**Product**

A remote-controlled toy robot that walks, turns its head and shoots soft foam discs. It is for children from five years up, sold under our own brand and made under contract.

**Why**

Children want a robot that acts at a distance. Parents want one that survives rough hands.

**What it must do**
- Walk with visible steps: the feet pass each other by at least 30 mm.
- Slide at 0.2 m/s or more, and turn on the spot.
- Turn its head at least 45° each way.
- Shoot one disc per command, at least 2 m, with at least six loaded.
- Swing its arms as it walks; a child can also set them by hand.
- Play speech and music.

**Limits**
- Height up to 340 mm, width up to 210 mm.
- Mass up to 1 kg with cells.
- Indoors, on hard, level floors.

**Fits with**
- Four AA cells, 14.5 x 50.5 mm each, 6 V.
- Our infrared handset: 38 kHz, twelve commands. It is a separate project.

**Handling and safety**
- Children will lift it by the head, twist the head and push the legs. Nothing may break.
- EN 71-1 and EN 62115 apply. Cells are reached only with a tool, and no fastener comes loose.
- No disc may fit inside the small-parts cylinder, 31.7 mm across.

**Volume and maker**
- 60,000 a year.
- The maker is a contract toy factory with moulding, die casting, stamping, painting, printing and electronics assembly, and suppliers for turned, headed, sprung, cut and sewn parts.

## Design

## What the brief means in newtons

I budget 890 g with cells, so the robot weighs 8.7 N. Three cases size it:

- **Turning on the spot.** The front of each foot must skid sideways. With half the weight there and a friction of 0.3, each driven wheel needs 4.4 × 0.3 × 64 / (2 × 35) = 1.2 N at its tread.
- **Lifting by the head.** Up to 8.7 N hangs on the neck.
- **A jam.** A child holds a wheel or the head while its motor runs.

## Walking without balancing

| Choice | Option | Verdict |
|---|---|---|
| Walking | Stepping legs that balance on one foot | At 1 kg, with the feet 41 mm off centre, a joint must hold 9.8 × 41 = 400 mN m. Loses |
| | One motor cranking both legs | Cannot drive the feet separately, so it cannot turn on the spot. Loses |
| | A driven wheel in each foot | 17 mN m per wheel; two motors walk, slide and turn. Chosen |
| Leg | One strut, hinged at hip and ankle | Nothing keeps the torso upright; leaning 12°, it would move the top of the head by 181 × sin 12° = 38 mm. Loses |
| | Leg and rear link as a parallelogram | Torso stays upright. Chosen |
| Arm swing | A motor in each shoulder | Two more motors and gearboxes. Loses |
| | Lever from the rear link | No motor. Chosen |
| Launcher | Two driven rotors | Higher disc speed, but the second rotor would stand where the feed motor is. Loses on room, though the range needs it |
| | One driven rotor and a free idler | Fits the head. Chosen, but misses the range |

Hip and ankle are 85 mm apart, and the rear link runs 25 mm behind them. Each leg swings 12° each way, so the feet part by 2 × 85 × sin 12° = 35 mm. The stride ends where leg meets foot.

A rocker in the pelvis sends one leg back as the other goes forward. It is an acetal leaf, 6.8 mm deep at the root and 2.6 mm at the tips. If a child pushes both legs the same way, each tip bends about 11 × tan 12° = 2.3 mm.

## One gearbox, four places

Both feet, the neck and the disc feed share one gearbox: three stages of 9 and 36 teeth, module 0.5, 64 to one. All five motors are 130 size, 6 V.

| Axis | Needs | Has |
|---|---|---|
| Wheel, 28 mm | 17 mN m | 33 mN m at 156 rpm |
| Neck | about 8 mN m of friction (2 N × 0.3 × 13 mm) | 100 mN m, set by the clutch; 134°/s |
| Disc feed, 12 mm crank | light sliding and a squeeze of foam; to be tested | 33 mN m, or 2.7 N at mid-stroke |
| Launch rotor, 24 mm | short bursts | 0.7 mN m at 10,000 rpm |

A stalled motor would put 3.6 × 64 × 0.9³ = 168 mN m on the output gear. The motor bridges limit the current to 0.2 V / 0.3 Ω = 0.67 A, which brings this down to 106 mN m. The output gear's teeth, thinner at the root than its pinion's, then see 13 × 0.88 / (3 × 0.79² / 6) = 37 MPa in bending, under two thirds of what acetal yields at.

## A neck that can be lifted and twisted

A 9-tooth pinion drives a 63-tooth ring on the neck post. The ring sits on six ridges under a spring of about 4 N and rides over them at roughly 100 mN m, which spares the gears. Stops allow 50° each way.

The lifting load must not pass through that spring. An acetal collar is clamped between post and head, and its 36 mm flange catches under the torso's 30.3 mm opening after 0.6 mm. Four keys carry torque from head to post.

Thirteen wires of 0.9 mm rise through the hollow post from a slack loop in the torso. Two more run down each leg close to the pivots.

## Getting one disc out at a time

Discs are 36 mm across and 5 mm thick, too wide for the small-parts cylinder. They stack in a clear canister, which takes eleven in the 55.1 mm between track and lid.

A crank-driven pusher slides the lowest disc into a 34 mm gap between rotor and idler. The rotor touches it 7.7 mm before the narrowest point, and the pusher follows until 2.3 mm before it. The pusher then draws back 3.3 mm behind the magazine wall and stays clear for about 90 ms; the next disc needs 32 ms to fall 5 mm. A leaf switch ends the turn, so one command gives one disc.

## Arms that swing and stay where they are put

The lever turns each shoulder hub about 22° each way. The arm sits on the hub's face under an 18 N spring. At a friction of 0.2 this holds 18 × 0.2 × 10 = 36 mN m, against about 20 mN m from the arm's own weight.

## Pieces and how they are made

At 60,000 a year, moulds pay for nearly every shape.

| Pieces | Material | Process | What it asks of the shape |
|---|---|---|---|
| Shells of head, torso, pelvis, limbs; trims, links, levers, front rollers | ABS | Injection moulded; many sprayed silver | 1.6 mm walls, about 1° draft, limbs split along an upright seam |
| Gear cases and lids, neck frame and post, launcher deck | ABS | Injection moulded | Features drawn along the shafts |
| Gears, collar, rocker, hubs, idler, pusher, crank | Acetal | Injection moulded | Gate marks sunk or off the running faces |
| Wheels, launch rotor | PP | Injection moulded | Lead-ins at pressed bores |
| Tyres | TPE | Moulded; the rotor's over its rim | No seam on the wheel's tread |
| Dome, canister, lid, lens | PC | Injection moulded | Wider screw holes in the dome, against crazing |
| Driven axles | Steel C10C | Cut wire, knurled | Chamfered ends |
| Hip pins | Steel 23MnB4 | Cold headed, thread rolled | Shoulder and socket |
| Discs | Foam | Die cut | Flat |
| Springs; board | Spring steel; FR4 | Coiled; etched and reflowed | – |

Bought parts include motors, speaker, infrared receiver, lamps, switches, battery contacts, plain pins, brass standoffs, washers, clips and tapping screws.

## Power and safety

Four cells lie side by side in the back at 14.8 mm pitch. The slide switch cuts the whole supply. A 1.5 A resettable fuse follows it, and each motor has its own. The battery door has two tabs and one screw, which a nylon washer keeps in the door.

## Order of assembly, and repair

1. Close the four gearboxes.
2. Build each leg round its link and wires, and each foot round its gearbox and leg.
3. Build the head on its post, with speaker, feed drive and launcher, and add the neck drive.
4. Close the pelvis round the rocker, screw on the legs and clip the arms to their levers.
5. Lay the torso front, with chest and board, on its face. Lay in pelvis, arms and head, and screw down the neck frame.
6. Plug in the leads and screw on the back.
7. Fit cells, door and discs.

The hip pins come out from the sides. To free a leg fully, the back must also come off, for its plug and the arm lever's clip.

## Check against the brief

| Target | Verdict |
|---|---|
| Feet pass by 30 mm | Travel met: 35 mm; that each step uses it hangs on the standing foot, below |
| Slide at 0.2 m/s | Met by calculation with 6 V at the motors: π × 28 mm × 156 / 60 = 0.23 m/s; to be measured behind bridge and fuse, and on part-used cells |
| Turn on the spot | To be tested: 17 of 33 mN m with the feet side by side, but turning parts them, and the wheels then skid sideways too; the torque for that must be worked out from the tyres' friction |
| Head 45° each way | Met: 50° |
| One disc per command | To be tested |
| Disc flies 2 m | Missed by calculation: at most 1.8 m without lift; needs a second driven rotor, then a test |
| Six discs loaded | Met: six take 30 of the 55.1 mm; eleven fit only if none is thicker than 5 mm |
| Arms swing and can be set | Swing met: about 22° each way; holding friction to be tested |
| Speech and music | Provided: voice chip and 28 mm speaker; loudness to be tested |
| Height 340, width 210 mm | Met: 300 and 190 mm |
| Mass 1 kg | Not shown yet: 890 g is a budget, and a sixth motor makes it about 907 g; the pieces' weights must be added up, and the robot weighed |
| Four AA cells, 6 V | Met: 6 V, and the ribs inside the door stand 14.8 mm from the bay's floor, so cells of the full 14.5 mm have 0.3 mm of play; ribs 0.3 mm taller would leave them none. Lengthwise, 55.4 − 50.5 − 1.7 = 3.2 mm is left for the spring |
| Handset, 38 kHz, twelve commands | Receiver matches; commands to be tested |
| Hard, level floors | To be tested |
| Lifting, twisting, pushing | Lifting and pushing: load paths provided; to be tested. Twisting: missed as yet, as no sum shows that the neck's stops and keys bear a hard twist at the end of travel |
| EN 71-1, EN 62115 | To be tested, also that the other screws and the threadlocked hip pins stay tight; door needs a tool and keeps its screw |
| Disc outside the 31.7 mm cylinder | Met: 36 mm |

These weak spots remain open:

- **Range.** Unloaded, at 12,500 rpm, the rotor's rim runs at 15.7 m/s, but a disc rolling against a free idler leaves at no more than half of that. Falling from 244 mm takes 0.22 s, so it lands within 1.8 m unless its spin gives lift. A second driven rotor must replace the idler: at full rim speed a disc reaches up to 15.7 × 0.22 = 3.5 m before air drag, which is heavy on so light a disc, and leaves without the spin that would keep it flat, so the 2 m must still be tested. The feed motor then has to move, a sixth motor adds about 17 g and its current, and the faster disc's energy must be measured for EN 71-1.
- **Head position.** There is no home switch. Moves are timed, and the user centres the head by eye. The buyer must be asked whether that will do; if not, the neck needs a home switch.
- **Standing foot.** Only gear drag holds it while the other advances. If it slips, the steps fall short of 35 mm. The drag must be set against the push on that foot before release; if it is too small, the motor bridge must brake the wheel.
- **Neck stops.** The clutch protects the gears, but a hard twist at the end of travel goes straight into the stops. They, the post's lug and the four keys under the head must be sized for a child's two-handed twist, a torque still to be worked out; thicker stops take room round the post's foot.

The model below still has the free idler, and neck stops and keys that no sum backs. I hold back its release for moulds until the second rotor is drawn, a trial launcher throws a disc 2 m, the standing foot is shown to hold, the buyer has answered on the home switch, and the stops, lug and keys are shown to bear that twist.

design.py (build123d, millimetres) builds the pieces and their assembly, and ends with product, the parts list, where each made piece names the folder of its shop programs. Its other words: bodies: what moves as one, the first standing still; joins: how the copies of a body hold; joints: a tree, each at 0 in the pose drawn; flexible: thin and springy; stops: copies that meet at the end of a range; loops: pins that close a linkage; couples: gears, screws, belts and cables; rolls: how it runs on the floor; cables: drawn only; order: each copy with the way it comes from, and how far; show: about six seconds of the product at work; along: threaded on before the wire is fixed; bends: pressed aside as the other moves; yearly: how many are made in a year; spec: the ratings, loads, sizes and flows of such a product; drives: what moves each axis. Part 1 of 4:

FILE: design.py
"""Infrared toy robot: it walks on two motorised feet, swings its arms, turns its head and shoots foam discs."""

from functools import cache
from math import acos, atan2, copysign, cos, degrees, dist, pi, radians, sin, tan

from build123d import *


# ---- Mouldings in general
WALL = 1.6
DRAFT = 1.0
BOSS_DRAFT = 0.6
PLAY = 0.3  # between mouldings that move on each other
FLANGE, SEAT_DEEP = 1.2, 2.6  # of lens and button, and how far behind their bezels they seat
SHUT_OFF = 3.5  # draft of a notch at a seam, where the two halves of the mould meet
PAST = 1.5  # bodies run this far over the seam before they are trimmed
SIDE, FRONT, PLAN = Plane.YZ, Plane.XZ, Plane.XY  # sketches in (y, z), (x, z) and (x, y)
BACK = Plane((0, 0, 0), (-1, 0, 0), (0, 1, 0))  # (-x, z), looking from behind
UPWARD, DOWNWARD = Plane((0, 0, 0), (0, 0, 1), (1, 0, 0)), Plane((0, 0, 0), (0, 0, -1), (1, 0, 0))  # (z, -y) and (-z, y) on a limb's seam

# ---- Tapping screws 2.6 x 8 in the shells, 2.2 in the gearboxes
SCREW_L, PILOT_D, CLEAR_D, BOSS_D, WELL_D = 8, 2.1, 2.9, 5.2, 5.5
SPIGOT = 0.8  # a boss enters the facing well by this much
SEAT = SPIGOT + WALL  # from the seam to the screw's head
SMALL_PILOT_D, SMALL_CLEAR_D, SMALL_BOSS_D = 1.75, 2.4, 4.4
DOME_PILOT_D = 2.25  # wider in polycarbonate, which crazes round a tight screw

# ---- Axes
LEG_X, FOOT_X, ARM_X = 37, 41, 69  # seams of the limbs
HIP_Y, LINK_Y = -16, 9
HIP_Z, ANKLE_Z, SHOULDER_Z = 119, 34, 173
STRIDE = 12  # degrees each way
RIGHT_ARM_RAISED = 40
NECK_TURN = 50  # each way
ARM_POSE = (-115, 153)  # set by hand, from hanging; the arm meets the head at both ends

# ---- Foot: plans as (x from the seam, y, corner radius)
FOOT_PLAN = {"outer": [(-PAST, -51), (13, -50, 9), (20, -45, 8), (29.5, -38, 10), (30.5, -2, 150), (26, 26, 40), (17, 43, 9), (-PAST, 45)],
             "inner": [(-PAST, -51), (13, -50, 30), (22, -48.5, 6), (28.5, -43, 9), (30.5, -6, 150), (25.5, 24, 40), (15, 43, 9), (-PAST, 45)]}
SOLE_Z, FOOT_TOP_Z, TOE_Z, POD_Z, INSTEP_Z, HEEL_Z = 1.3, 24.5, 27.5, 31.5, 39, 43
TOE_PLAN = [(-PAST, -49.8), (11, -48.8, 7), (16.5, -22), (-PAST, -20)]
INSTEP_PLAN = [(-PAST, -29.5), (10.5, -29, 1), (17, -27, 2), (19.5, 6, 90), (15, 38.5, 5), (-PAST, 40.5)]
POD_PLAN = [(-PAST, -28.9), (26.5, -28, 4), (27, -8, 60), (21, 19, 6), (-PAST, 21)]  # its nose begins at the instep
HEEL_PLAN = [(-PAST, 23), (12, 24, 3), (11, 35.5, 3), (-PAST, 36.5)]
ARCH_Y, ARCH_HALF, ARCH_Z = (-28, -21.9), 10.5, 48
FOOT_RIBS = [(4, 8), (9.5, 13), (15, 18)]  # underside, rear end
POD_SPINE = [(-PAST, -22.5), (24.2, -22, 1), (23.4, -6, 60), (19, 14, 1), (-PAST, 15)]
ARCH_BAND_HALF, HEEL_BUMP = 3.6, (15, 24, 14.6, 20.4)
TOE_TRIM = [(-46, 2.5, 2), (-41, 7, 6.2), (-35, 9.5, 11), (-29.7, 10.5, 15)]  # y, half width, height

# ---- Leg: rows as (z, front y, back y, half width, set-back of the front corner)
THIGH = {"outer": [(80, -28.5, 3.5, 13.5, 3), (96, -30, 2.5, 13.5, 3.5), (110, -29.5, 0, 12, 3.5), (120, -28.5, -4, 10, 3.5)],
         "inner": [(80, -28.5, 3.5, 14.5, 3), (96, -30, 2.5, 14.5, 3.5), (110, -29.5, 0, 14.5, 3.5), (120, -28.5, -4, 14.5, 3.5)]}
THIGH_SIDE = [(-34, 78), (8, 78), (8, 100), (-3, 112, 20), (-9, 128.5, 9), (-27, 129.5, 11), (-34, 106)]
SHIN = [(43, -14, 15, 11.5, 1), (53, -15.5, 15, 12, 1.2), (62, -19.5, 15, 13, 1.8), (72, -26, 15.5, 15.5, 2.5), (84.5, -29.5, 16, 16.8, 3)]
SHIN_SIDE = [(-36, 84), (22, 84.5), (22, 46.6), (-4, 43.6), (-36, 43.6)]
THIGH_RIBS, STRAP_RIBS, STRAP_HALF = (91, 106.5), (98.5, 111.5, 122), 3.8
HIP_PANEL = [(-24.6, 109, 1), (-6.5, 109, 1), (-12, 126, 4), (-22, 126, 4)]
SHIN_GROOVES = (64.5, 69)
ANKLE_BAR, ANKLE_BAR_D, ANKLE_BAR_OUT = (-13, 48), 9, {"outer": 23, "inner": 15}
CALF_DISC, CALF_DISC_D = (6, 60), 12
TONGUE_HALF, TONGUE_R, TONGUE_NOSE = 7, 6, (-19.8, 45.2)  # the nose meets the arch at one end of the stride, the shin the instep at the other

# ---- Pelvis: side view at the seam
PELVIS_HALF, PELVIS_TOP_Z = 21, 131.3
PELVIS_SIDE = [(-35.5, PELVIS_TOP_Z), (-35.4, 127.5, 2), (-31.5, 108.5, 1), (-26, 102, 1.5), (6, 101, 3), (18, 112, 4), (18, PELVIS_TOP_Z)]
BELT_HALF, BELT_H, BELT_PEG = 15, 17, (4, 6)

# ---- Torso, seen from the front
TORSO_FLOOR_Z, TORSO_TOP_Z, COLLAR_Z, COLLAR_D = 131.5, 203.5, 207, 65
TORSO_HALF, TORSO_FRONT, TORSO_BACK = 46.5, 36, 42
TORSO_OUTLINE = [(43, TORSO_FLOOR_Z, 5), (TORSO_HALF, 152, 60), (TORSO_HALF, TORSO_TOP_Z, 13)]
STRAP = [(40, 153), (40.8, 160), (41.2, 167), (41.3, 180), (41.3, 187), (40.8, 195)]
WAIST = [(36.3, -TORSO_FRONT, TORSO_FLOOR_Z), (43.5, -TORSO_FRONT, 162), (43, -23.5, TORSO_FLOOR_Z)]  # the facet on each lower front corner
WAIST_STRAP, WAIST_STRAP_W = [(38.8, 133.5), (40.3, 140), (41.7, 146), (43.3, 152.5)], 3.6  # where the strap runs on down it
STRAP_W = 7.6
PIPE, PIPE_D = (40, 200.5), 7
PIPE_BEND, GROMMET, GROMMET_D = [(23, 0, 6.7), (29.5, 0.3, 6.5), (33.4, 1.5, 5.6), (35.5, 3, 3)], (39.8, 196.6), 9  # the bend's rows: ahead of the seam, drop, diameter

# ---- Chest plate: rows as (z, half width, depth ahead of the torso's front)
CHEST = [(127.5, 36, 10), (138, 37.5, 14), (152, 39.5, 18), (168, 41, 20.5), (182, 41, 18), (193, 40, 14), (202, 38, 10)]
YOKE_SLOPE, YOKE_AT = 40, (-48.5, 189)  # the flat under the hoses, and a point (y, z) on it
SHIELD = [(0, 137.5), (6, 129.2), (33, 129.2, 2), (39.5, 167.4, 1), (22, 169.8, 30), (0, 182.6, 12)]
WING = [(20.5, 181, 1), (30, 176.2, 16), (38.5, 173, 1), (38.5, 191.5, 1)]
BIB = [(0, 176), (24, 168), (37.5, 169), (37.5, 171), (28.5, 175, 20), (16, 182.5, 20), (8, 190.5), (0, 191.5)]
BREAST_RIM = [(0, 180.8, 12), (21.5, 168.2, 30), (38.6, 165.6), (39, 168.6), (22.5, 171.4, 30), (0, 184.8, 12)]
NOSE_TAB = ((5.2, 187), (10.4, 188.6))
CHEVRON = [(25.5, 180.8), (37.2, 174.8), (31.5, 180.8), (37, 187.6)]
LENS_Z, LENS_D, LENS_BEZEL, BUTTON_Z, BUTTON_D, BUTTON_BEZEL = 166, 16, 60, 142.5, 9, 55.5
NOZZLE, NOZZLE_D, NOZZLE_COLLARS = (22.5, 132.7), 9, (28, 31.2)
NOSE_HOLES = [(0, 190), (-2.4, 186), (2.4, 186)]
HOSE_D, HOSE_R, HOSE_CENTRE, HOSE_ARC = 6.4, 15, (17, 15), (-102, -18)  # on the flat
HOSE_RIBS, HOSE_PEG = 6, 24  # the pegs stand so many degrees from the ends
HOSE_BLOCK = (27.5, 36, 200, 204.3)

# ---- Arm, about the shoulder axis on the seam: rows as (x, half depth, bottom z, top z)
BARREL = {"inner": [(-PAST, 21.5, -31, 28.5), (10, 21, -30.5, 28), (21, 20, -29.5, 27)],
          "outer": [(-PAST, 21.5, -31, 28.5), (9, 19.5, -29.5, 23.5), (17.5, 15, -24, 15), (22.5, 7, -16, 4)]}
HOOD = {"inner": [(-PAST, 23, -36, 31), (10, 22.5, -35, 30.4), (20, 21.6, -34, 29.4)],
        "outer": [(-PAST, 23, -36, 31), (10, 21, -34, 27.5), (19, 17, -30, 23), (26, 11, -26, 18.5)]}
HOOD_EDGE_Z, HOOD_SLANT, HOOD_SLANT_Z = -21, 61, -30.5  # its lower edge runs level, then slants up to its peak
SLEEVE_D, SLEEVE_Z = 26, -38
STUDS, STUD_D = [(13.6, -13.8), (10, -6.6), (3.6, -2)], 5.2
STUD_TOPS, STUD_BADGE = (20.5, 24, 25.5), [(0, -8.4, 1), (9, -17.2, 1), (-9, -17.2, 1)]
ELBOW, FOREARM_DROP = (4, -47), 35
FOREARM = [(5, 13.5, 12, 3), (15, 15.4, 13, 4), (24, 15, 12.3, 3.4), (32.7, 13, 10.5, 1.4)]  # from the elbow, half height, half width, sag
FOREARM_PLATE = [(18.5, -4.5, 1), (31.4, -4.5, 1), (31.4, 7.5, 1), (18.5, 12, 1)]
KNUCKLE_CHEVRON = [(50.6, 0), (55, -6), (56.2, -5), (53, 0), (56.2, 5), (55, 6)]
CUFF = [(33, 14.5, 12, 1), (37, 17, 14, 0.6), (43, 18.5, 15, 0), (50, 17.5, 14, 0)]
FINGERS, FINGER_W = [(13.2, 62), (4.4, 65), (-4.4, 65), (-13.2, 63)], 9.2  # across the fist, reach from the elbow

# ---- Head: rows as (z, half width, front y, back y, tilt)
HEAD_SEAM_Z, HEAD_BASE_Z = 238, 207.3
BOWL = [(HEAD_BASE_Z, 33, -33, 33), (215, 45, -44, 44), (223, 54.5, -53, 53), (231, 62, -60, 59)]
CHIN = [(216, 24, -47), (232, 27, -66), (237, 27.3, -66.4)]  # z, half width, front y
BOWL_BAND = [(233.5, 66, -64, 63), (HEAD_SEAM_Z + PAST, 66.6, -64.6, 63.6)]
CROWN = [(HEAD_SEAM_Z - PAST, 66.6, -64.6, 63.6, 0), (248, 59, -65, 61, 0.04), (260, 50.5, -64.5, 57, 0.12), (272, 38.5, -60.5, 48, 0.19)]
DOME = [(272, 36, -58.5, 42, 0.19), (280, 33, -46.5, 42, 0.13), (287.5, 29, -30, 41, 0.07), (293.5, 24, -12, 39, 0.02)]
DOME_CORE = [(0.5, 1), (0.5, 1), (0.7, 0.8), (1, 0.6)]  # how far its inside lies below and within each row, in walls
BROW = [(0, -66.5, 40), (17, -60.5, 30), (30.5, -54, 8), (41.5, -35, 50), (48.5, 6, 60), (37, 45, 25), (0, 58, 50)]
SNOUT_Y, SNOUT_HALF, SNOUT_TOP_Z, SNOUT_LOW_Z = -70, 32, 255, 229.5
MOUTH_HALF, MOUTH_Z = 21.7, (241.5, 248)
POD_X, POD_TOP_Z, POD_RIBS = 68, 250.5, (-11, -4, 3, 10)
POD_LEAF = [(47, -42.5, 0.6), (55, -33, 25), (61, -16), (51.5, -6), (48.2, -25, 60)]
POD_PANEL = [(48.6, -35.6), (54.6, -31.6), (57.4, -24), (50, -26.5)]
CREST = [(-52, 4.5, 2.2), (-43, 9, 5), (-32, 11, 7.5), (-24, 9, 8.5)]  # under the dome: y, half width, height
EAR, EAR_D, EAR_Z = (55, 7), 12, 264
EYE_X, EYE_Z = 18.5, 276.5
CANISTER_Y, LID_D, TOP_Z = 15, 43, 300
REAR_FIN = (24, 41)

# ---- Gearbox, the same in both feet, the neck and the feed: z along its shafts, x from the motor to the output
MODULE, PINION_TEETH, WHEEL_TEETH = 0.5, 9, 36
NECK_MODULE, NECK_TEETH = 0.7, 63  # coarser, for the play of the head's bearings
SHIFT, WHEEL_ADDENDUM, ROOT_ROUND = 0.45, 0.95, 0.2  # in modules
MESH = {MODULE: (0.75, 0.25, 0.09), NECK_MODULE: (0.85, 0.35, 0.16)}  # the pinion's addendum and the tip clearance in modules, the backlash in mm
STAGE = WHEEL_TEETH / PINION_TEETH
CENTRES = MODULE * (PINION_TEETH + WHEEL_TEETH) / 2
OUTPUT_X = 3 * CENTRES
CASE_PLAN = [(-12, -10.9, 8), (OUTPUT_X + 11.9, -10.9, 2.7), (OUTPUT_X + 11.9, 10.9, 2.7), (-12, 10.9, 8)]
CASE_WALL, CASE_FLOOR, CASE_TOP, LID_TOP = 1.3, 2, 9.4, 11
FACE_W, PINION_W, OUTPUT_W = 1.6, 3.4, 3
DISH_R, DISH = (2.6, 7), 0.5  # a ring sunk in each wheel takes the gate's mark
GEAR_Z = (4.1, 2.2, 2.3)  # first and second compound gear, output gear
PINION_L, NECK_PINION_L = 4, 5  # pinions, crank and rotor are pressed on until they are flush with the end of their shaft
CASE_SCREWS, LID_SCREW, LID_WELL_Z = [(OUTPUT_X + 9.2, 8.2), (OUTPUT_X + 9.2, -8.2)], (-6.9, 0), 7.4
AXLE_D, AXLE_LEAD, PRESS_D, RUN_D = 2, 0.3, 1.97, 2.1  # shafts are knurled to 2.08 under a pressed bore, and drawn plain
LEAD_IN, HUB_END_D = 0.3, 6  # at both mouths of a pressed bore; the hubs of wheel and rotor
LONG_AXLE, NECK_AXLE, SHORT_AXLE, GEAR_PIN_L = 28, 22, 16, 10
MOTOR_D, MOTOR_FLATS, MOTOR_L, MOTOR_CAP, MOTOR_SHAFT_L, MOTOR_BOSS_D, MOTOR_SLEEVE = 20.1, 15.1, 25, 5, 9, 6.1, 7  # size 130
MOTOR_TAIL_D, MOTOR_TAIL, MOTOR_TAG = 10, 2, 6.6
MOTOR_END = MOTOR_L + MOTOR_TAIL + 0.2  # from its face to the rib or post that keeps it in its sleeve

# ---- Inside the foot
STRETCH = 0.97  # a tyre's bore, as a share of its rim
WHEEL, TYRE_D, TYRE_EDGE, RIM_D, WHEEL_X = (25, 14), 28, 0.8, 22, (-9, -2)
FOOT_CASE_X = 1
ROLLER, ROLLER_D, ROLLER_W, ROLLER_PIN_L = (-39, 7), 14, 10, 20
SPOOL_WEB = 1.4  # of roller and idler
ANKLE_PIN_D, ANKLE_PIN_L, ANKLE_PIN_X = 3, 28, -1.6
SKID_Y, SKID_Z, SKID_HALF = (38, 44), 0.7, 8  # under the heel: it catches the robot when it rocks back
FOOT_SCREWS = [(-41, 23.4), (0, 33.5), (31, 32)]  # the heel's tube stands free of the walls
LEG_OFFSET = LEG_X - FOOT_X
TOE_PEG, TOE_PEG_D = (0, -34), 3.6
TOE_ROOF, TOE_PEAK_ROOF = 0.9, 2.5  # in walls: how much further the trim's hollow lies under its slope, and under its steep peak

# ---- Inside the leg and the pelvis
LEG_SCREWS = [(-3, 63.5), (0, 52)]
HIP_PIN_D, HIP_PIN_HEAD, HIP_PIN_HEAD_X, HIP_PIN_SOCKET = 4, (6.6, 2.2), 40.8, (2.5, 1.6)
HIP_STEP_X, HIP_TAIL_D, HIP_DRAFT, HIP_BOSS_D = 17.5, 3.7, 0.7, 7.6  # a pin is stepped, so that its drafted hole guides it in two places
HIP_THREAD, HIP_THREAD_L = (2.5, 0.45), 4.5  # the left and the right pin screw into one M2.5 standoff, up to their shoulders, with threadlocker
HEXAGON_STANDOFF_M = 2.5  # thread, major diameter
HEXAGON_STANDOFF_L = 10  # length
HEXAGON_STANDOFF_AF = 5  # width across flats
HEXAGON_STANDOFF_DEPTH = 5.0  # thread depth from each end; half of L where it runs right through
LINK_W, LINK_HALF, LINK_BARREL_D, LINK_BARREL_HALF = 6, 2, 11, 7
LEVER_EYE, LEVER_X, LEVER_T, CRANK_R = (-5, 135), 39.3, 2.7, 11
LEVER_PIN_X, WASHER_T = LEVER_X - 2 * (LINK_HALF + PLAY), 0.8
ROCKER_Z, ROCKER_HALF, BALL_D = 108, 34.5, 4.4
BLADE_ROOT, BLADE_TIP, BLADE_H = 6.8, 2.6, 5  # the rocker is a leaf spring: a hand may force both legs to the same stop
LEG_WIRE, LEG_WINDOW, LEG_WINDOW_TILT = (-9, 114.7), (5.4, 4.2), 110  # passes a JST ZHR-2 plug, 4.5 x 3.4
PELVIS_SCREWS = [(-25, 123), (3, 109.5)]
PELVIS_NECK_Y, PELVIS_NECK_HALF = (-20, 10), 14

# ---- Inside the arm
HUB_D, HUB_X, STUB_D, STUB_END_X = 22, (42.3, 44.4, 48), 6.4, 57.6
HUB_END_X, HUB_RIB_X, HUB_RIB_HALF, KEEPER_X = 29.3, (31.4, 33), 8, (29.5, 31)
CRANK_PIN_D, CRANK_CLIP = 4, (9.5, 0.3)
SHOULDER_SCREWS, FIST_SCREW = [(0, 21), (0, -23)], (47.5, 1)
SHOULDER_SPRING = dict(wire=0.9, outer=9, active_coils=3, free_length=12.5, fitted_length=8)
STUD_PLATE_X = (7.5, 9)

# ---- Inside and behind the torso
TORSO_SCREWS, TORSO_SCREW_Y = [(26, 138), (-26, 138), (37.2, 192), (-37.2, 192)], -10
CHEST_SCREWS = [(33.5, 156), (-33.5, 156)]
BOARD_Y, BOARD_T, BOARD_W, BOARD_R, BOARD_Z = -41, 1.6, 58, (9, 3), (136, 186)  # the radii of its lower and upper corners
BOARD_SCREWS = [(-14, 152), (14, 152)]
PLUGS = {"supply": (14, 140.5, 180, 2, 2.5), "left foot": (25.5, 148.5, 90, 2, 1.5), "right foot": (-13, 140, 0, 2, 1.5), "neck": (20, 166.5, 90, 4, 1.5),
         "launcher": (25.5, 165, 90, 6, 1.5), "eyes": (11.5, 168.5, 0, 5, 1.5), "speaker": (9.5, 162.5, 0, 3, 1.5)}  # JST XH and ZH on the board: x, z, turn, pins, pitch
WIRE_D, SUPPLY_WIRE_D = 0.9, 1.3  # 28 and 24 AWG
CELL_D, CELL_L, CELL_PITCH, CELL_Y = 14.3, 50.3, 14.8, 32.3  # AA
CONTACT_PLUS, CONTACT_HALF, CONTACT_SLOT, CONTACT_TAG_Y = 1.7, 6.7, 1, 20.5
BAY_HALF, BAY_Z, BAY_FLOOR_Y = 30.2, (143.6, 199), 25
DOOR_HALF, DOOR_Z, DOOR_SCREW, DOOR_TABS = 32.2, (142.7, 199.8), (34.6, 171), (156, 186)
RETAINER = (5, 0.5)  # keeps the door's screw in the door, as EN 62115 asks
BUTTON_PLAY = 0.5  # so that the button never rests on its switch under load
SWITCH_AT, SWITCH_SIZE, SWITCH_TRAVEL, TACT_H, TACT_TRAVEL = (0, 137.4), (12.7, 6.9, 8), 4, 7, 0.25
FRAME_Z, FRAME_HALF, FRAME_TONGUES = (187, 188.8), 31.2, (-CELL_PITCH, CELL_PITCH)
FRAME_SCREWS, FRAME_EAR_Y = [(25.5, 196), (-25.5, 196)], -26.4
POST_D, POST_PLAY, POST_END_Z, POST_FOOT_Z, POST_FOOT_D = 22, 0.2, 185.4, (188.9, 191.3), 28.8
POST_TOP_D, POST_STEP_Z, POST_KEY_W, POST_SCREWS = 20, HEAD_BASE_Z - WALL, 3, [(0, 7.2), (0, -7.2)]
JOURNAL_D, NECK_FLANGE_D, NECK_FLANGE_Z = 30, 36, (203.2, 204.8)  # the flange catches under the torso's collar when the toy is lifted by its head
NECK_WAY = (16, 8.6)  # passes a JST ZHR-6 plug, 10.5 x 3.4, beside the other wires
NECK_GEAR_Z, CLUTCH_TEETH, CLUTCH_DEEP = (POST_FOOT_Z[1], POST_FOOT_Z[1] + 3), 6, 0.8
NECK_PINION_ANGLE, NECK_CASE_Z = -48, 174
CLUTCH_SPRING = dict(wire=1.4, outer=26, active_coils=3, free_length=16.2, fitted_length=round(POST_STEP_Z - NECK_GEAR_Z[1], 1))

# ---- Inside the head
HEAD_SCREWS = [(31.5, -44), (-31.5, -44), (41, 33), (-41, 33)]
DECK_Z, COVER_Z = (239.9, 241.5), (247.3, 248.9)
DECK_SCREWS = [(24, -33), (-24, -33), (24, 34), (-24, 34)]
DISC_D, DISC_HOLE, DISC_T, DISCS = 36, 12, 5, 6  # the canister takes eleven
TRACK_HALF, NIP_Y, SQUEEZE = 19, -7, 2
ROTOR_D, IDLER_D, IDLER_W = 24, 12, COVER_Z[0] - DECK_Z[1] - 0.4
ROTOR_AT, IDLER_AT = ((DISC_D - SQUEEZE + ROTOR_D) / 2, NIP_Y), (-(DISC_D - SQUEEZE + IDLER_D) / 2, NIP_Y)
FEED_AT, FEED_R, FEED_CASE_Z, FEED_CRANK_Z = (0, 6), 12, 230.8, (233, 235)
OVERTRAVEL, PUSHER_L, PUSHER_HALF, PUSHER_WEB = 3.3, 20.7, 7, 1.5  # the pusher draws back so far behind the magazine's wall, so that the next disc drops
PUSHER_Y = (CANISTER_Y + TRACK_HALF + OVERTRAVEL, CANISTER_Y + TRACK_HALF + OVERTRAVEL + PUSHER_L)
YOKE_HALF, YOKE_DEEP = FEED_R + 2.4, 3.7
PARK_AT, PARK_BASE, PARK_PEG_D = (27.5, 21.1), (7, 5, 4.2), 1.4  # leaf switch under the deck: the yoke shuts it in the last millimetre of its way back
ROTOR_RIM, ROTOR_W, ROTOR_LIFT = (8.7, 10), 5, 0.4
SPEAKER_AT, SPEAKER_Z = (0, 35), 226
CANISTER_D, CANISTER_BORE, CANISTER_TOP_Z, LID_SPIGOT = 41, 37.9, 297.8, 1.2
DOME_SCREWS, HEAD_WIRE, HEAD_WINDOW = [(26.5, -3), (-26.5, -3)], (-15, -9.2), (10, 4.2)  # passes a JST ZHR-5 plug, 9 x 3.4
LID_HINGE, LID_KNUCKLE_HALF, LID_PIN_L, LID_PIN_D, LID_OPEN = (38.6, 297.6), 4, 14, 2.15, 190  # the spring pin is drawn free; the holes of 2 squeeze it
EYE_Y, EYE_RIM_Y = -20, -13

# ---- Loudspeaker, 28 mm, 8 ohm
SPEAKER_D = 28  # outside diameter
SPEAKER_H = 5  # depth over all
SPEAKER_RIM = 2  # width of the gasket on the rim
SPEAKER_RIM_H = 0.6  # gasket thickness
SPEAKER_TRAY = 2.6  # basket depth, rim to floor
SPEAKER_FLOOR = 22  # diameter of the basket's floor
SPEAKER_CUP = 13.5  # magnet cup diameter
SPEAKER_VENT = 2.2  # vents in the floor


# ======== Shapes that the pieces share

def polar(r, angle, centre=(0, 0)):
    return centre[0] + r * cos(radians(angle)), centre[1] + r * sin(radians(angle))


def rect(u0, u1, v0, v1, r=0):
    return [(u0, v0, r), (u1, v0, r), (u1, v1, r), (u0, v1, r)]


def box_about(at, size, r=0):
    return rect(at[0] - size[0] / 2, at[0] + size[0] / 2, at[1] - size[1] / 2, at[1] + size[1] / 2, r)


def flipped(corners):
    return [(-u, *rest) for u, *rest in reversed(corners)]


def both_sides(corners):
    """A symmetric outline from its right half."""
    return [*corners, *flipped([c for c in corners if c[0]])]


def inset(corners, by):
    """An outline of corners (u, v, radius) with every edge moved inward."""
    pts = [Vector(*c[:2]) for c in corners]
    hand = copysign(1, sum(a.cross(b).Z for a, b in zip(pts, pts[1:] + pts[:1])))
    moved = []
    for i, p in enumerate(pts):
        a, b = (p - pts[i - 1]).normalized(), (pts[(i + 1) % len(pts)] - p).normalized()
        q = p + Vector(-a.Y - b.Y, a.X + b.X) * (hand * by / (1 + a.dot(b)))
        r = corners[i][2] if len(corners[i]) > 2 else 0
        moved.append((q.X, q.Y, r and max(r - by * copysign(1, a.cross(b).Z * hand), 0.4 * r)))
    return moved


def outline(corners, on=PLAN, at=0):
    """A closed wire through corners (u, v, radius) on a plane."""
    n, pts = len(corners), [Vector(c[0], c[1], at) for c in corners]
    ways = [(pts[(i + 1) % n] - pts[i]).normalized() for i in range(n)]
    half = [acos(max(-1, min(1, ways[i - 1].dot(ways[i])))) / 2 for i in range(n)]
    want = [(c[2] if len(c) > 2 else 0) * tan(h) for c, h in zip(corners, half)]
    room = [min(1, 0.94 * (pts[(i + 1) % n] - pts[i]).length / max(want[i] + want[(i + 1) % n], 1e-9)) for i in range(n)]
    reach = [want[i] * min(room[i - 1], room[i]) for i in range(n)]
    edges, to = [], on.from_local_coords
    for i, p in enumerate(pts):
        if reach[i]:
            crown = p + (ways[i] - ways[i - 1]).normalized() * (reach[i] * tan(half[i] / 2))
            edges.append(Edge.make_three_point_arc(to(p - ways[i - 1] * reach[i]), to(crown), to(p + ways[i] * reach[i])))
        edges.append(Edge.make_line(to(p + ways[i] * reach[i]), to(pts[(i + 1) % n] - ways[i] * reach[(i + 1) % n])))
    return Wire(edges)


def oval(half, v0, v1, full=0.552, on=PLAN, at=0, slope=0, widest=0):
    """A smooth closed section, half wide each way, from v0 to v1; full = 0.552 is an ellipse, more is squarer."""
    place = lambda u, v: on.from_local_coords((u, v, at + slope * v))
    quarters = [[place(0, end), place(s * full * half, end), place(s * half, widest + full * (end - widest)), place(s * half, widest)] for s, end in ((1, v1), (1, v0), (-1, v0), (-1, v1))]
    return Wire([Edge.make_bezier(*(poles[::-1] if k % 2 else poles)) for k, poles in enumerate(quarters)])


def hump(u, v0, v1, high, full=0.6, on=SIDE, lean=0, skew=0):
    """Half a section across a limb at u: v0 to v1 wide on the seam, high above it, leaning in for draft."""
    mid, half, tall = (v0 + v1) / 2, (v1 - v0) / 2, high + PAST
    place = lambda v, w: on.from_local_coords((u + w * tan(radians(lean)) + skew * (v - mid), v, w))
    arcs = [[place(mid + s * half, -PAST), place(mid + s * (half - 0.04 * tall), full * tall - PAST), place(mid + s * full * half * 0.95, high), place(mid, high)] for s in (-1, 1)]
    return Wire([Edge.make_bezier(*arcs[0]), Edge.make_bezier(*arcs[1][::-1]), Edge.make_line(arcs[1][0], arcs[0][0])])


def lofted(*runs):
    """One solid from runs of sections: each run is smooth, and a crease lies where two runs share a section."""
    if len(runs) == 1:
        return Solid.make_loft(runs[0], ruled=len(runs[0]) == 2)
    faces = []
    for k, run in enumerate(runs):
        *sides, first, last = Solid.make_loft(run, ruled=len(run) == 2).faces()
        faces += sides + [first] * (k == 0) + [last] * (k == len(runs) - 1)
    return Solid(Shell(faces)).fix()


def slab(corners, lo, hi, on=PLAN, draft=DRAFT, ease=0):
    """An outline drawn from lo to hi, narrowing by the draft, with its far edge rounded by ease."""
    way, slope = copysign(1, hi - lo), tan(radians(draft))
    level = lambda short, extra: outline(inset(corners, (abs(hi - lo) - short) * slope + extra), on, hi - way * short)
    if not ease:
        return lofted([outline(corners, on, lo), level(0, 0)])
    knee = level(ease, 0)
    return lofted([outline(corners, on, lo), knee], [knee, level(0.3 * ease, 0.32 * ease), level(0, ease)])


def rod(at, lo, hi, d, on=PLAN, draft=0):
    """A round of diameter d at lo that narrows toward hi by the draft (widens, if it is negative)."""
    base = Plane(on.from_local_coords((*at, lo)), on.x_dir, on.z_dir * copysign(1, hi - lo))
    base = Plane(base.origin, (base.x_dir * 3 + base.y_dir * 2).normalized(), base.z_dir)
    if not draft:
        return Solid.make_cylinder(d / 2, abs(hi - lo), base)
    return Solid.make_cone(d / 2, d / 2 - abs(hi - lo) * tan(radians(draft)), abs(hi - lo), base)


def bore(at, mouth, end, d, on=PLAN):
    """A cored hole of diameter d at its end, which opens toward its mouth by the draft."""
    return rod(at, end, mouth, d, on, -BOSS_DRAFT)


def pilot(at, mouth, end, on=PLAN, d=PILOT_D):
    """A cored hole for a tapping screw, of diameter d where the thread grips."""
    return rod(at, mouth, end, d + 0.08, on, BOSS_DRAFT)


def turned(profile, at=(0, 0), on=PLAN):
    """A profile of corners (r, height, radius) turned about a plane's normal."""
    origin = on.from_local_coords((*at, 0))
    across = (on.x_dir * 3 + on.y_dir * 2).normalized()
    return Solid.revolve(Face(outline(profile, Plane(origin, across, across.cross(on.z_dir)))), 360, Axis(origin, on.z_dir))


def beyond(on, at=0):
    """All that lies on the far side of a plane."""
    return Solid.make_box(800, 800, 400, Plane(on.from_local_coords((-400, -400, at - 400)), on.x_dir, on.z_dir))


def tilted(on, u=0, v=0, at=0):
    """A plane that rises by the angles u and v along its own two axes."""
    x = on.x_dir + on.z_dir * tan(radians(u))
    return Plane(on.from_local_coords((0, 0, at)), x.normalized(), x.cross(on.y_dir + on.z_dir * tan(radians(v))).normalized())


def joined(*bodies):
    whole = bodies[0]
    for body in bodies[1:]:
        whole = whole.fuse(body)
    return whole.solid()


def strip(a, b, wide, r=0):
    """The outline of a bar from a to b."""
    angle = degrees(atan2(b[1] - a[1], b[0] - a[0]))
    return [(*polar(wide / 2, angle + turn, end), r) for end, turn in ((a, 90), (a, -90), (b, -90), (b, 90))]


def screw_boss(at, top, on=SIDE, foot=-SPIGOT, d=BOSS_D):
    return rod(at, foot, top, d, on, -BOSS_DRAFT)


def screw_tube(at, top, on=SIDE, foot=0):
    return rod(at, foot, top, WELL_D + 2.6, on, -BOSS_DRAFT)


def screw_well(at, top, on=SIDE, foot=0):
    return rod(at, foot + SEAT, top, WELL_D, on, -BOSS_DRAFT)


def screw_way(at, on=SIDE, foot=0):
    """The clearance hole under a well, with the recess that locates the facing boss."""
    return turned([(0, foot - 1), (BOSS_D / 2 + 0.15, foot - 1), (BOSS_D / 2 + 0.1, foot + SPIGOT), (CLEAR_D / 2, foot + SPIGOT), (CLEAR_D / 2, foot + SEAT + 1), (0, foot + SEAT + 1)], at, on)


# ======== The skin. Each body takes t, how far inside the outer surface it lies: 0 for the skin, WALL for the room.

def over_seam(corners, t, more=0):
    """A half plan moved inward, but for its edge beyond the seam."""
    return [(-PAST - abs(t) - more if old[0] == -PAST else new[0], *new[1:]) for old, new in zip(corners, inset(corners, t))]


def tier(plan, lo, hi, t, ease, fall=0, draft=3):
    return slab(over_seam(plan, t, 2), lo, hi - t, tilted(PLAN, -DRAFT, fall), draft, max(ease - t / 2, 0.8))


@cache
def foot_body(side, t=0):
    base = tier(FOOT_PLAN[side], -2, FOOT_TOP_Z, t, 3, draft=1.5)
    tiers = [tier(TOE_PLAN, 18, TOE_Z, t, 1.5), tier(POD_PLAN, 17, POD_Z - 1.5, t, 3.5, fall=-4), tier(INSTEP_PLAN, 16, INSTEP_Z, t, 1.5, draft=2)]
    tiers.append(tier(HEEL_PLAN, 30, HEEL_Z, t, 1.5))
    return joined(base, *tiers).cut(beyond(tilted(PLAN, BOSS_DRAFT), SOLE_Z + t * 0.9)).solid()


def foot_arch(t=0):
    on, (y0, y1) = Plane((0, 0, 0), (0, 1, 0), (1, 0, 0)), ARCH_Y
    low = 2 * INSTEP_Z - ARCH_Z - 2
    return lofted([hump(y0 + t, low + 2 + t, ARCH_Z - 2 - t, ARCH_HALF - 1.5 - t, on=on, lean=4), hump(y1 - 1.3 * t, low + t, ARCH_Z - t, ARCH_HALF - t, on=on, lean=-2)])


def foot_ribs():
    ledge = foot_body("outer", -1.2)
    bump = foot_body("outer", -2.2) & slab(rect(*HEEL_BUMP, 2.6), 22, 36, SIDE, 2)
    return [*[ledge & slab([(-30, z), (end, z), (end - 2, z + 4), (-31.5, z + 4)], 24, 36, SIDE, 2) for z, end in FOOT_RIBS], bump]


def foot_trim():
    """The spine on the pod, and the band over the arch."""
    band = foot_arch(-0.7) & slab(rect(ARCH_Y[0] - 2, ARCH_Y[1] - 1.6, INSTEP_Z - 1, ARCH_Z + 2), -1, ARCH_BAND_HALF, SIDE)
    return [tier(POD_SPINE, 26, POD_Z, 0, 1, fall=-4), band]


def leg_section(row, t):
    z, front, back, half, set_back = row
    return outline(over_seam([(-PAST, front), (half * 0.55, front + set_back * 0.3, 25), (half, front + set_back, 1.5), (half - 0.5, back - 1.5, 3), (-PAST, back)], t), PLAN, z)


def thigh_body(side, t=0):
    z, *top = THIGH[side][-1]
    rows = [*THIGH[side], (z + 12, top[0] + 1.5, top[1] - 2, top[2] - (4 if side == "outer" else 0), top[3])]
    return lofted([leg_section(row, t) for row in rows]) & slab(inset(THIGH_SIDE, t), -4, 22, SIDE, 2)


def shin_body(t=0):
    rows = [(SHIN[0][0] - 4, *SHIN[0][1:]), *SHIN[1:-1], (SHIN[-1][0] + 2, *SHIN[-1][1:])]
    return lofted([leg_section(row, t) for row in rows]) & slab(inset(SHIN_SIDE, t), -4, 22, SIDE)


def tongue_body(t=0):
    corners = [(HIP_Y - TONGUE_R, ANKLE_Z - TONGUE_R, TONGUE_R), (HIP_Y + 8, ANKLE_Z - TONGUE_R, 4), (HIP_Y + 10, 50), (HIP_Y + 3, 50), (*TONGUE_NOSE, 3)]
    return slab(inset(corners, t), -PAST - t, TONGUE_HALF - t, SIDE)


@cache
def leg_body(side, t=0):
    return joined(shin_body(t), thigh_body(side, t), tongue_body(t))


def leg_trim(side):
    """The strap down the thigh, its ribs, the ankle bar, and on the outer half the panel round the hip and the calf's disc."""
    strap = thigh_body(side, -1) & slab(rect(-36, -12, 83, 134), -3, STRAP_HALF, SIDE)
    loops = [thigh_body(side, -1.9) & slab(rect(-36, -22, z - 1.2, z + 1.2), -2.5, STRAP_HALF + 0.5, SIDE, 2) for z in STRAP_RIBS]
    ribs = [thigh_body(side, -0.8) & slab(rect(-36, 1, z - 1.1, z + 1.1), -2, 20, SIDE) for z in THIGH_RIBS]
    bar = turned([(0, -1), (ANKLE_BAR_D / 2 + 0.2, -1), (ANKLE_BAR_D / 2 - 0.2, ANKLE_BAR_OUT[side], 1.2), (0, ANKLE_BAR_OUT[side])], ANKLE_BAR, SIDE)
    disc = turned([(0, 11), (CALF_DISC_D / 2, 11), (CALF_DISC_D / 2 - 0.2, 17, 0.8), (0, 17)], CALF_DISC, SIDE)
    return [strap, *loops, *ribs, bar, *[disc, thigh_body(side, -1.1) & slab(HIP_PANEL, 5, 20, SIDE, 2)] * (side == "outer")]


def shin_grooves():
    under = shin_body(0.5)
    return [slab([(-36, z - 1.4), (-14, z - 0.4), (13, z + 9.6), (13, z + 10.4), (-14, z + 0.4), (-36, z - 0.6)], -1, 20, SIDE, -BOSS_DRAFT).cut(under) for z in SHIN_GROOVES]


@cache
def pelvis_body(t=0):
    side = inset(PELVIS_SIDE, t)
    knee = outline(inset(side, 0.3), SIDE, PELVIS_HALF - 5 - t / 2)
    flank = [(y + dy, z + dz, r) for (y, z, r), (dy, dz) in zip(inset(side, 0.45), [(5, 0), (5, 0), (5, 1), (3, 2), (0, 2), (-1, 0.5), (-1, 0)])]
    return lofted([outline(side, SIDE, -PAST - t), knee], [knee, outline(flank, SIDE, PELVIS_HALF - t)])


@cache
def torso_body(side, t=0):
    on, deep, ease = (FRONT, TORSO_FRONT, 1.2) if side == "front" else (BACK, TORSO_BACK, 6)
    level = lambda d, sides, top: outline(inset([(u - copysign(sides, u), v - top * (v == TORSO_TOP_Z), r) for u, v, r in both_sides(TORSO_OUTLINE)], t + d * tan(radians(DRAFT))), on, d)
    knee = level(deep - 14, 0, 0)
    trunk = lofted([level(-PAST - t, 0, 0), knee], [knee, level(deep - 6 - t / 2, 0.3 * ease, 0.5), level(deep - t, ease, 1.6)])
    for s in (1, -1) * (side == "front"):
        foot, top, flank = (Vector(s * x, y, z) for x, y, z in WAIST)
        trunk = trunk.cut(beyond(Plane(foot, (top - foot).normalized(), (top - foot).cross(flank - foot) * s), t)).solid()
    collar = rod((0, 0), TORSO_TOP_Z - 8 - t, COLLAR_Z + 2, COLLAR_D - 2 * t) & slab(rect(-40, 40, TORSO_TOP_Z - 7 - t, COLLAR_Z - t), -PAST / 2 - t, 40, on)
    return joined(trunk, collar)


YOKE = Plane((0, *YOKE_AT), (1, 0, 0), (0, -cos(radians(YOKE_SLOPE)), sin(radians(YOKE_SLOPE))))


def chest_loft(t=0):
    on = Plane((0, -TORSO_FRONT, 0), (0, 0, 1), (0, -1, 0))
    return lofted([hump(z + t * ((k == 0) - (k == len(CHEST) - 1)), t - half, half - t, deep - t, 0.5, on, 6 * ((k == 0) - (k == len(CHEST) - 1))) for k, (z, half, deep) in enumerate(CHEST)])


@cache
def chest_body(t=0):
    return chest_loft(t).cut(beyond(Plane(YOKE.origin, YOKE.x_dir, -YOKE.z_dir), t)).solid()


def chest_nose(t=0):
    on = Plane((0, -TORSO_FRONT, 0), (0, 0, 1), (0, -1, 0))
    return lofted([hump(z, t - half, half - t, deep - t, 0.5, on, lean) for z, half, deep, lean in ((178 + t, 20, 19, 2), (186, 17, 20.3, 0), (193, 11.5, 18.5, 0), (199 - t, 4.5, 14, -3))])


def chest_relief(corners, high):
    return chest_loft(-high) & slab(corners, TORSO_FRONT + 0.5, TORSO_FRONT + 28, FRONT)


def strap_links(t=0):
    ends = lambda a, b: ((a[0], a[1] - 0.6), (b[0], b[1] + 0.6))
    if t:
        return [slab(hand(strip(*[(x - 2, z) for x, z in ends(a, b)], STRAP_W + 4 - 2 * t - 0.2 * (k % 2))), TORSO_FRONT - 2, TORSO_FRONT + 4.6 - t + 0.1 * (k % 2), FRONT, 3)
                for k, (a, b) in enumerate(zip(STRAP[1:-2], STRAP[2:-1])) for hand in (list, flipped)]
    return [slab(hand(strip(*ends(a, b), STRAP_W - 0.3 * (k % 2), 1.5)), TORSO_FRONT - 1, TORSO_FRONT + 4.6 + 0.3 * (k % 2) - 0.6 * (k == 4), FRONT, 2, 1.4) for k, (a, b) in enumerate(zip(STRAP, STRAP[1:])) for hand in (list, flipped)]


def waist_links():
    ends = [((x0, z0 + 0.3), (x1, z1 - 0.3)) for (x0, z0), (x1, z1) in zip(WAIST_STRAP, WAIST_STRAP[1:])]
    return [torso_body("front", -0.9) & slab(hand(strip(*link, WAIST_STRAP_W, 0.6)), 22, TORSO_FRONT - 0.3, FRONT) for link in ends for hand in (list, flipped)]


def chest_trim():
    """Shield, wings with their chevrons, bezels, nozzles and their pipes, and the blocks that the hoses run into."""
    rim = [*BREAST_RIM, *flipped(BREAST_RIM[1:-1])]
    pieces = [chest_relief(both_sides(BIB), 0.8), chest_relief(both_sides(SHIELD), 1.5), chest_relief(rim, 2.4)]
    for z, d, top in ((LENS_Z, LENS_D, LENS_BEZEL), (BUTTON_Z, BUTTON_D, BUTTON_BEZEL)):
        pieces.append(turned([(0, top - 8), (d / 2 + 4, top - 8), (d / 2 + 3, top, 1.2), (0, top)], (0, z), FRONT))
    for s, hand in ((1, list), (-1, flipped)):
        pieces += [chest_relief(hand(WING), 1.2), chest_relief(hand(CHEVRON), 2.6), chest_nose(-0.7) & slab(hand(strip(*NOSE_TAB, 3.4)), 46, 62, FRONT)]
        pieces.append(turned([(0, 38), (NOZZLE_D / 2 + 0.2, 38), (NOZZLE_D / 2, 50, 1), (0, 50)], (s * NOZZLE[0], NOZZLE[1]), FRONT))
        pieces += [chest_relief(hand(rect(25, 35, 129.6, 133.4, 1.5)), 2.6), *[chest_relief(hand(rect(x, x + 1.4, 129, 134, 0.5)), 3.2) for x in NOZZLE_COLLARS]]
        pieces.append(slab(hand(rect(*HOSE_BLOCK, 0.8)), TORSO_FRONT - 1, 42, FRONT, 2))
    return pieces


def shoulder_loft(rows, t):
    last = len(rows) - 1
    return lofted([oval(half - t, low + t, top - t, 0.72, SIDE, x - t * (k in (0, last)), widest=-2) for k, (x, half, low, top) in enumerate(rows)])


def hood_body(side, t=0):
    hood = shoulder_loft(HOOD[side], t).cut(beyond(tilted(PLAN, DRAFT), HOOD_EDGE_Z + t))
    return hood.cut(beyond(tilted(PLAN, HOOD_SLANT, 0, HOOD_SLANT_Z), t)) if side == "outer" else hood


def down_the_arm(z, d, lean=0):
    return hump(-z, -d / 2, d / 2, d / 2, 0.56, DOWNWARD, lean)


@cache
def shoulder_body(side, t=0):
    sleeve = lofted([down_the_arm(-18, SLEEVE_D - 2 * t, 2), down_the_arm(SLEEVE_Z + t, SLEEVE_D - 2 * t, -DRAFT)])
    return joined(shoulder_loft(BARREL[side], t), hood_body(side, t), sleeve)


ALONG_FOREARM = Plane((0, *ELBOW), (0, -cos(radians(FOREARM_DROP)), -sin(radians(FOREARM_DROP))), (1, 0, 0))  # u to the fist, v down and back


def forearm_loft(rows, t, full):
    last = len(rows) - 1
    return lofted([hump(u + t * ((k == 0) - (k == last)), sag + t - half, sag + half - t, wide - t, full, ALONG_FOREARM, 2 * ((k == 0) - (k == last))) for k, (u, half, wide, sag) in enumerate(rows)])


@cache
def arm_body(t=0):
    elbow = slab(inset([(-12, SLEEVE_Z - PLAY, 2), (13, SLEEVE_Z - PLAY, 2), (18, -52, 14), (7.5, -66, 12), (-12, -57, 4)], t), -PAST - t, 12.5 - t, SIDE, 2, 6 - t)
    return joined(elbow, forearm_loft(FOREARM, t, 0.66))


def arm_trim(side):
    """The band round the forearm, the elbow's disc with its cross, and on the outer half a plate."""
    band = forearm_loft([(14.2, 16.1, 13.7, 4), (16.7, 16.3, 13.9, 4)], 0, 0.66)
    cross = [slab(strip(polar(3.3, angle, ELBOW), polar(5.1, angle, ELBOW), 1.6), 13.4, 14.4, SIDE, 5) for angle in range(0, 360, 90)]
    plate = forearm_loft(FOREARM, -1, 0.66) & slab(FOREARM_PLATE, 6, 16, ALONG_FOREARM, 3)
    return [band, turned([(0, 11), (6.5, 11), (6, 13.8, 0.8), (0, 13.8)], ELBOW, SIDE), *cross, *[plate] * (side == "outer")]


@cache
def fist_body(t=0):
    palm = slab(inset([(43, -16, 3), (60.6, -15.7, 4), (63.2, 0, 20), (61.4, 15.7, 4), (43, 16, 3)], t), -PAST - t, 11.8 - t, ALONG_FOREARM, 2, 4 - t)
    return joined(forearm_loft(CUFF, t, 0.68), palm)


def fist_trim(side):
    """Fingers; on the palm's side their tips and the thumb, on the back a plate, and a pad with a chevron."""
    finger = lambda v, u0, u1, high: slab(rect(u0, u1, -v - FINGER_W / 2, -v + FINGER_W / 2, 3.2), -1, high, ALONG_FOREARM, 1.5, 2.8)
    pieces = [finger(v, reach - 10, reach, 12.2 + 0.2 * (k % 2)) for k, (v, reach) in enumerate(FINGERS)]
    tips = [finger(v, reach - 17, reach - 8, 13.6 + 0.2 * (k % 2)) for k, (v, reach) in enumerate(FINGERS)]
    if side == "inner":
        return [*pieces, *tips, slab(strip((44, -14), (56, -7), 8, 3.5), 8, 15.8, ALONG_FOREARM, 2, 2.8)]
    back = [slab([(38, -6, 1), (45, -9, 1), (48.5, 0, 1), (45, 9, 1), (38, 6, 1)], 10, 15.8, ALONG_FOREARM, 3, 1), slab(rect(47, 58, -9.6, 9.6, 3), 9, 13.2, ALONG_FOREARM, 3, 1.2)]
    return [*pieces, tips[0], tips[-1], *back, slab(KNUCKLE_CHEVRON, 12.5, 13.9, ALONG_FOREARM, 3)]


def head_section(row, t):
    z, half, front, back, *slope = row
    return oval(half - t, front + t, back - t, 0.552, PLAN, z, *slope, widest=max(0, (z - 240) / 4))


def snout_block(top, t, way):
    """Half of the mouth's surround, from the head's seam to top."""
    z0 = HEAD_SEAM_Z - way * (PAST + t)
    arch = both_sides([(SNOUT_HALF + 2, z0, 0), (SNOUT_HALF - 6, top - way * 4.5, 14), (0, top + way * 1.5, 50)])
    plan = both_sides([(0, SNOUT_Y - 1, 150), (SNOUT_HALF - 1, SNOUT_Y + 1.5, 5), (SNOUT_HALF + 6, -40)])
    return slab(inset(arch, t), 30, 80, FRONT, 0) & slab(inset(plan, t), z0 - way, top + way * 3, PLAN, 2)


@cache
def bowl_body(t=0):
    rows = [head_section((z + t * (k == 0), *rest), t * (1.7 - 0.15 * k - 1.1 * (k == 0))) for k, (z, *rest) in enumerate(BOWL)]
    band = [head_section((z + t * 0.5, *rest), t) for z, *rest in BOWL_BAND]
    bowl = lofted(rows, [rows[-1], band[0]], band)
    low, high, top = (outline(inset(both_sides([(0, front, 90), (half, front + 5, 3), (half + 3, -22)]), 1.4 * t), PLAN, z + t) for z, half, front in CHIN)
    chin = lofted([low, high], [high, top])
    return joined(bowl, chin, snout_block(SNOUT_LOW_Z, t, -1), pod_foot(t), pod_foot(t).mirror(SIDE))


def crown_loft(t=0):
    last = len(CROWN) - 1
    return lofted([head_section((z - t * (k in (0, last)), *rest), t * (1.25 - 0.7 * (k == last))) for k, (z, *rest) in enumerate(CROWN)])


def side_pod(t=0):
    """The ribbed block on the side of the head, with the fairing that runs forward from it."""
    level = lambda z, x, front, nose: outline(inset([(42, nose), (x - 7, front, 20), (x, -13, 30), (x - 0.5, 17, 3), (42, 22)], t), PLAN, z)
    knee = level(POD_TOP_Z - 3.5 - t / 2, POD_X - 0.4, -21, -30)
    return lofted([level(HEAD_SEAM_Z - PAST / 2 - abs(t), POD_X - 0.1, -25, -35), knee], [knee, level(POD_TOP_Z + 3 - t, POD_X - 11, -15, -20)])


def pod_foot(t=0):
    level = lambda z, x: outline(inset([(44, -34), (x - 7, -25, 20), (x, -13, 30), (x - 0.5, 17, 3), (44, 22)], t), PLAN, z)
    knee = level(235 + t / 2, POD_X - 0.3)
    return lofted([level(227 + 1.5 * t, POD_X - 13), knee], [knee, level(HEAD_SEAM_Z + PAST / 2 + t, POD_X - 0.1)])


def ear(t=0):
    r = EAR_D / 2 - t
    return turned([(0, 246 - t), (r + 0.2, 246 - t), (r + 0.1, EAR_Z - 8 - t), (r - 0.5, EAR_Z - 7.8 - t), (r - 0.7, EAR_Z - 2.4 - t, 3.4 - t), (r - 3.4 + t / 2, EAR_Z - 1.6 - t),
                   (r - 3.6 + t / 2, EAR_Z - t, 1.1), (0, EAR_Z - t)], EAR)


@cache
def crown_body(t=0):
    sides = [side_pod(t), ear(t)]
    return joined(crown_loft(t), snout_block(SNOUT_TOP_Z, t, 1), *sides, *[body.mirror(SIDE) for body in sides])


@cache
def dome_body(t=0):
    return lofted([head_section((z - t * below, *rest), t * within) for (z, *rest), (below, within) in zip(DOME, DOME_CORE)])


# ======== Gearbox

def gear_outline(teeth, phase=0, at=0, module=MODULE):
    """Stub involute teeth at 20 degrees, with round roots; the pinion is shifted out and its mate in."""
    addendum, clearance, backlash = MESH[module]
    shift, own, mates = (SHIFT, addendum, WHEEL_ADDENDUM) if teeth == PINION_TEETH else (-SHIFT, WHEEL_ADDENDUM, addendum)
    pitch = module * teeth / 2
    base, tip, root = pitch * cos(radians(20)), pitch + module * (shift + own), pitch + module * (shift - mates - clearance)
    involute = lambda r: tan(acos(base / r)) - acos(base / r)
    half = lambda r: degrees((module * (pi / 2 + 2 * shift * tan(radians(20))) - backlash / 2) / (2 * pitch) + involute(pitch) - involute(max(r, base)))
    foot = root + ROOT_ROUND * module
    flank, edges = (foot, (max(foot, base) + tip) / 2 - 0.3 * module, tip), []
    for k in range(teeth):
        angle = phase + 360 * k / teeth
        up, down = ([Vector(*polar(r, angle + s * half(r)), at) for r in flank] for s in (-1, 1))
        gap, following = Vector(*polar(root, angle + 180 / teeth), at), Vector(*polar(foot, angle + 360 / teeth - half(foot)), at)
        edges += [Edge.make_three_point_arc(*up), Edge.make_line(up[2], down[2]), Edge.make_three_point_arc(*down[::-1]), Edge.make_three_point_arc(down[0], gap, following)]
    return Face(Wire(edges))

def press_bore(lo, hi):
    """The seat of a knurled shaft, with a lead-in at each mouth."""
    r = PRESS_D / 2
    return turned([(0, lo), (r + LEAD_IN / 2, lo), (r, lo + LEAD_IN), (r, hi - LEAD_IN), (r + LEAD_IN / 2, hi), (0, hi)])


def plain_pinion(module, length):
    with BuildPart() as pinion:
        extrude(gear_outline(PINION_TEETH, module=module), length)
        add(press_bore(0, length), mode=Mode.SUBTRACT)
    return pinion.part


def make_pinion():
    return plain_pinion(MODULE, PINION_L)


def make_neck_pinion():
    return plain_pinion(NECK_MODULE, NECK_PINION_L)


def dish(face, inward):
    (r0, r1), floor = DISH_R, face + inward * DISH
    return turned([(r0 - 0.2, face - inward * 0.2), (r0, floor), (r1, floor), (r1 + 0.2, face - inward * 0.2)])


def make_compound_gear():
    with BuildPart() as gear:
        extrude(gear_outline(PINION_TEETH), PINION_W)
        extrude(gear_outline(WHEEL_TEETH, 180 / WHEEL_TEETH, PINION_W), FACE_W)
        add([rod((0, 0), -1, PINION_W + FACE_W + 1, RUN_D), dish(PINION_W + FACE_W, -1)], mode=Mode.SUBTRACT)
    return gear.part


def make_output_gear():
    hub = CASE_TOP - GEAR_Z[2] - 0.2
    with BuildPart() as gear:
        extrude(gear_outline(WHEEL_TEETH, 180 / WHEEL_TEETH), OUTPUT_W)
        add(rod((0, 0), 1, hub, 3.75, draft=BOSS_DRAFT))
        add([press_bore(0, hub), dish(0, 1)], mode=Mode.SUBTRACT)
    return gear.part


def motor_outline(grow, lo, hi, draft=0, at=(0, 0), turn=0):
    """The section of a 130 motor's can, grown by an amount, drawn from lo to hi."""
    flats = slab(rect(-15, 15, -MOTOR_FLATS / 2 - grow, MOTOR_FLATS / 2 + grow), lo, hi, draft=draft)
    return (rod((0, 0), lo, hi, MOTOR_D + 2 * grow, draft=draft) & flats).solid().moved(Location((*at, 0), (0, 0, turn)))


def motor_sleeve(z, at=(0, 0), turn=0):
    mouth = z - MOTOR_SLEEVE
    seat, lead_in = motor_outline(-0.055, z + 1, mouth - 1, -BOSS_DRAFT, at, turn), motor_outline(-0.1, mouth + 0.8, mouth - 0.2, -30, at, turn)
    return motor_outline(1.3, z, mouth, BOSS_DRAFT, at, turn).cut(seat).cut(lead_in)


def make_gear_case():
    with BuildPart() as case:
        add(slab(CASE_PLAN, 0, CASE_TOP, draft=BOSS_DRAFT))
        add(slab(inset(CASE_PLAN, CASE_WALL - 0.1), CASE_TOP + 1, CASE_FLOOR, draft=BOSS_DRAFT), mode=Mode.SUBTRACT)
        add([rod(at, 1, CASE_TOP, 4.7, draft=BOSS_DRAFT) for at in CASE_SCREWS])
        add([rod(LID_SCREW, 1, LID_WELL_Z, SMALL_BOSS_D, draft=BOSS_DRAFT), rod((CENTRES, 0), 1, GEAR_Z[0] - 0.1, 4.2, draft=BOSS_DRAFT)])
        add(motor_sleeve(0))
        add([bore(at, CASE_TOP + 1, -1, SMALL_CLEAR_D - 0.1) for at in CASE_SCREWS], mode=Mode.SUBTRACT)
        add([rod((0, 0), -1, 3, MOTOR_BOSS_D + 0.1), rod((OUTPUT_X, 0), -1, 3, RUN_D), pilot(LID_SCREW, LID_WELL_Z + 1, 1.2, d=SMALL_PILOT_D)], mode=Mode.SUBTRACT)
        add([rod((k * CENTRES, 0), 1, CASE_TOP, AXLE_D + 0.04) for k in (1, 2)], mode=Mode.SUBTRACT)
    return case.part


def lid_well():
    return rod(LID_SCREW, LID_WELL_Z + WALL, LID_TOP + 2, 4.6, draft=-DRAFT)


def make_gear_lid():
    with BuildPart() as lid:
        add(slab(inset(CASE_PLAN, 0.1), CASE_TOP, LID_TOP))
        add([rod((k * CENTRES, 0), CASE_TOP + 1, LID_TOP + 1.1, 4.4, draft=3) for k in (1, 2)])
        add([rod(LID_SCREW, CASE_TOP + 1, LID_WELL_Z, 7, draft=DRAFT), rod((2 * CENTRES, 0), CASE_TOP + 1, GEAR_Z[1] + PINION_W + FACE_W + 0.2, 3.85, draft=BOSS_DRAFT)])
        add([rod(at, 6, 13, SMALL_CLEAR_D) for at in (*CASE_SCREWS, LID_SCREW)], mode=Mode.SUBTRACT)
        add([lid_well(), rod((0, 0), 6, MOTOR_SHAFT_L + 0.5, 3), rod((OUTPUT_X, 0), 6, 13, RUN_D), *[rod((k * CENTRES, 0), 6, GEAR_PIN_L + 1.15, AXLE_D + 0.04) for k in (1, 2)]], mode=Mode.SUBTRACT)
    return lid.part


def axle(length):
    with BuildPart() as wire:
        Cylinder(AXLE_D / 2, length, align=(Align.CENTER, Align.CENTER, Align.MIN))
        chamfer(wire.edges().filter_by(GeomType.CIRCLE), AXLE_LEAD)
    return wire.part


def make_long_axle():
    return axle(LONG_AXLE)


def make_neck_axle():
    return axle(NECK_AXLE)


def make_short_axle():
    return axle(SHORT_AXLE)


# ======== Feet. Every half is drawn on the +x side of its seam; the other hand is its mirror image.

def foot_notches(side):
    """Openings at the seam for the leg and its link, the roller and the wheel."""
    reach = TONGUE_HALF + PLAY + (LEG_OFFSET if side == "outer" else -LEG_OFFSET)
    notches = [slab(rect(-22.9, -3, INSTEP_Z - 3.1, INSTEP_Z + 1.2), -2, reach, SIDE, SHUT_OFF), slab(rect(ROLLER[0] - 7.3, ROLLER[0] + 7.3, -1, 5), -2, ROLLER_W / 2 + 0.6, SIDE, SHUT_OFF)]
    if side == "inner":
        notches += [slab(rect(LINK_Y - 5.4, LINK_Y + 5.4, INSTEP_Z - 2.9, 46), -2, LINK_HALF + PLAY - LEG_OFFSET, SIDE, SHUT_OFF),
                    slab(rect(WHEEL[0] - 10.5, WHEEL[0] + 10.5, -1, 5), -2, 0.8 - WHEEL_X[0], SIDE, SHUT_OFF)]
    return notches + [rod(TOE_PEG, TOE_Z - 3, TOE_Z + 1, TOE_PEG_D + 0.1)]


def foot_wells():
    return [screw_well(at, 34) for at in FOOT_SCREWS]


def foot_case_screws():
    return [(WHEEL[0] + x - OUTPUT_X, WHEEL[1] + y) for x, y in CASE_SCREWS]
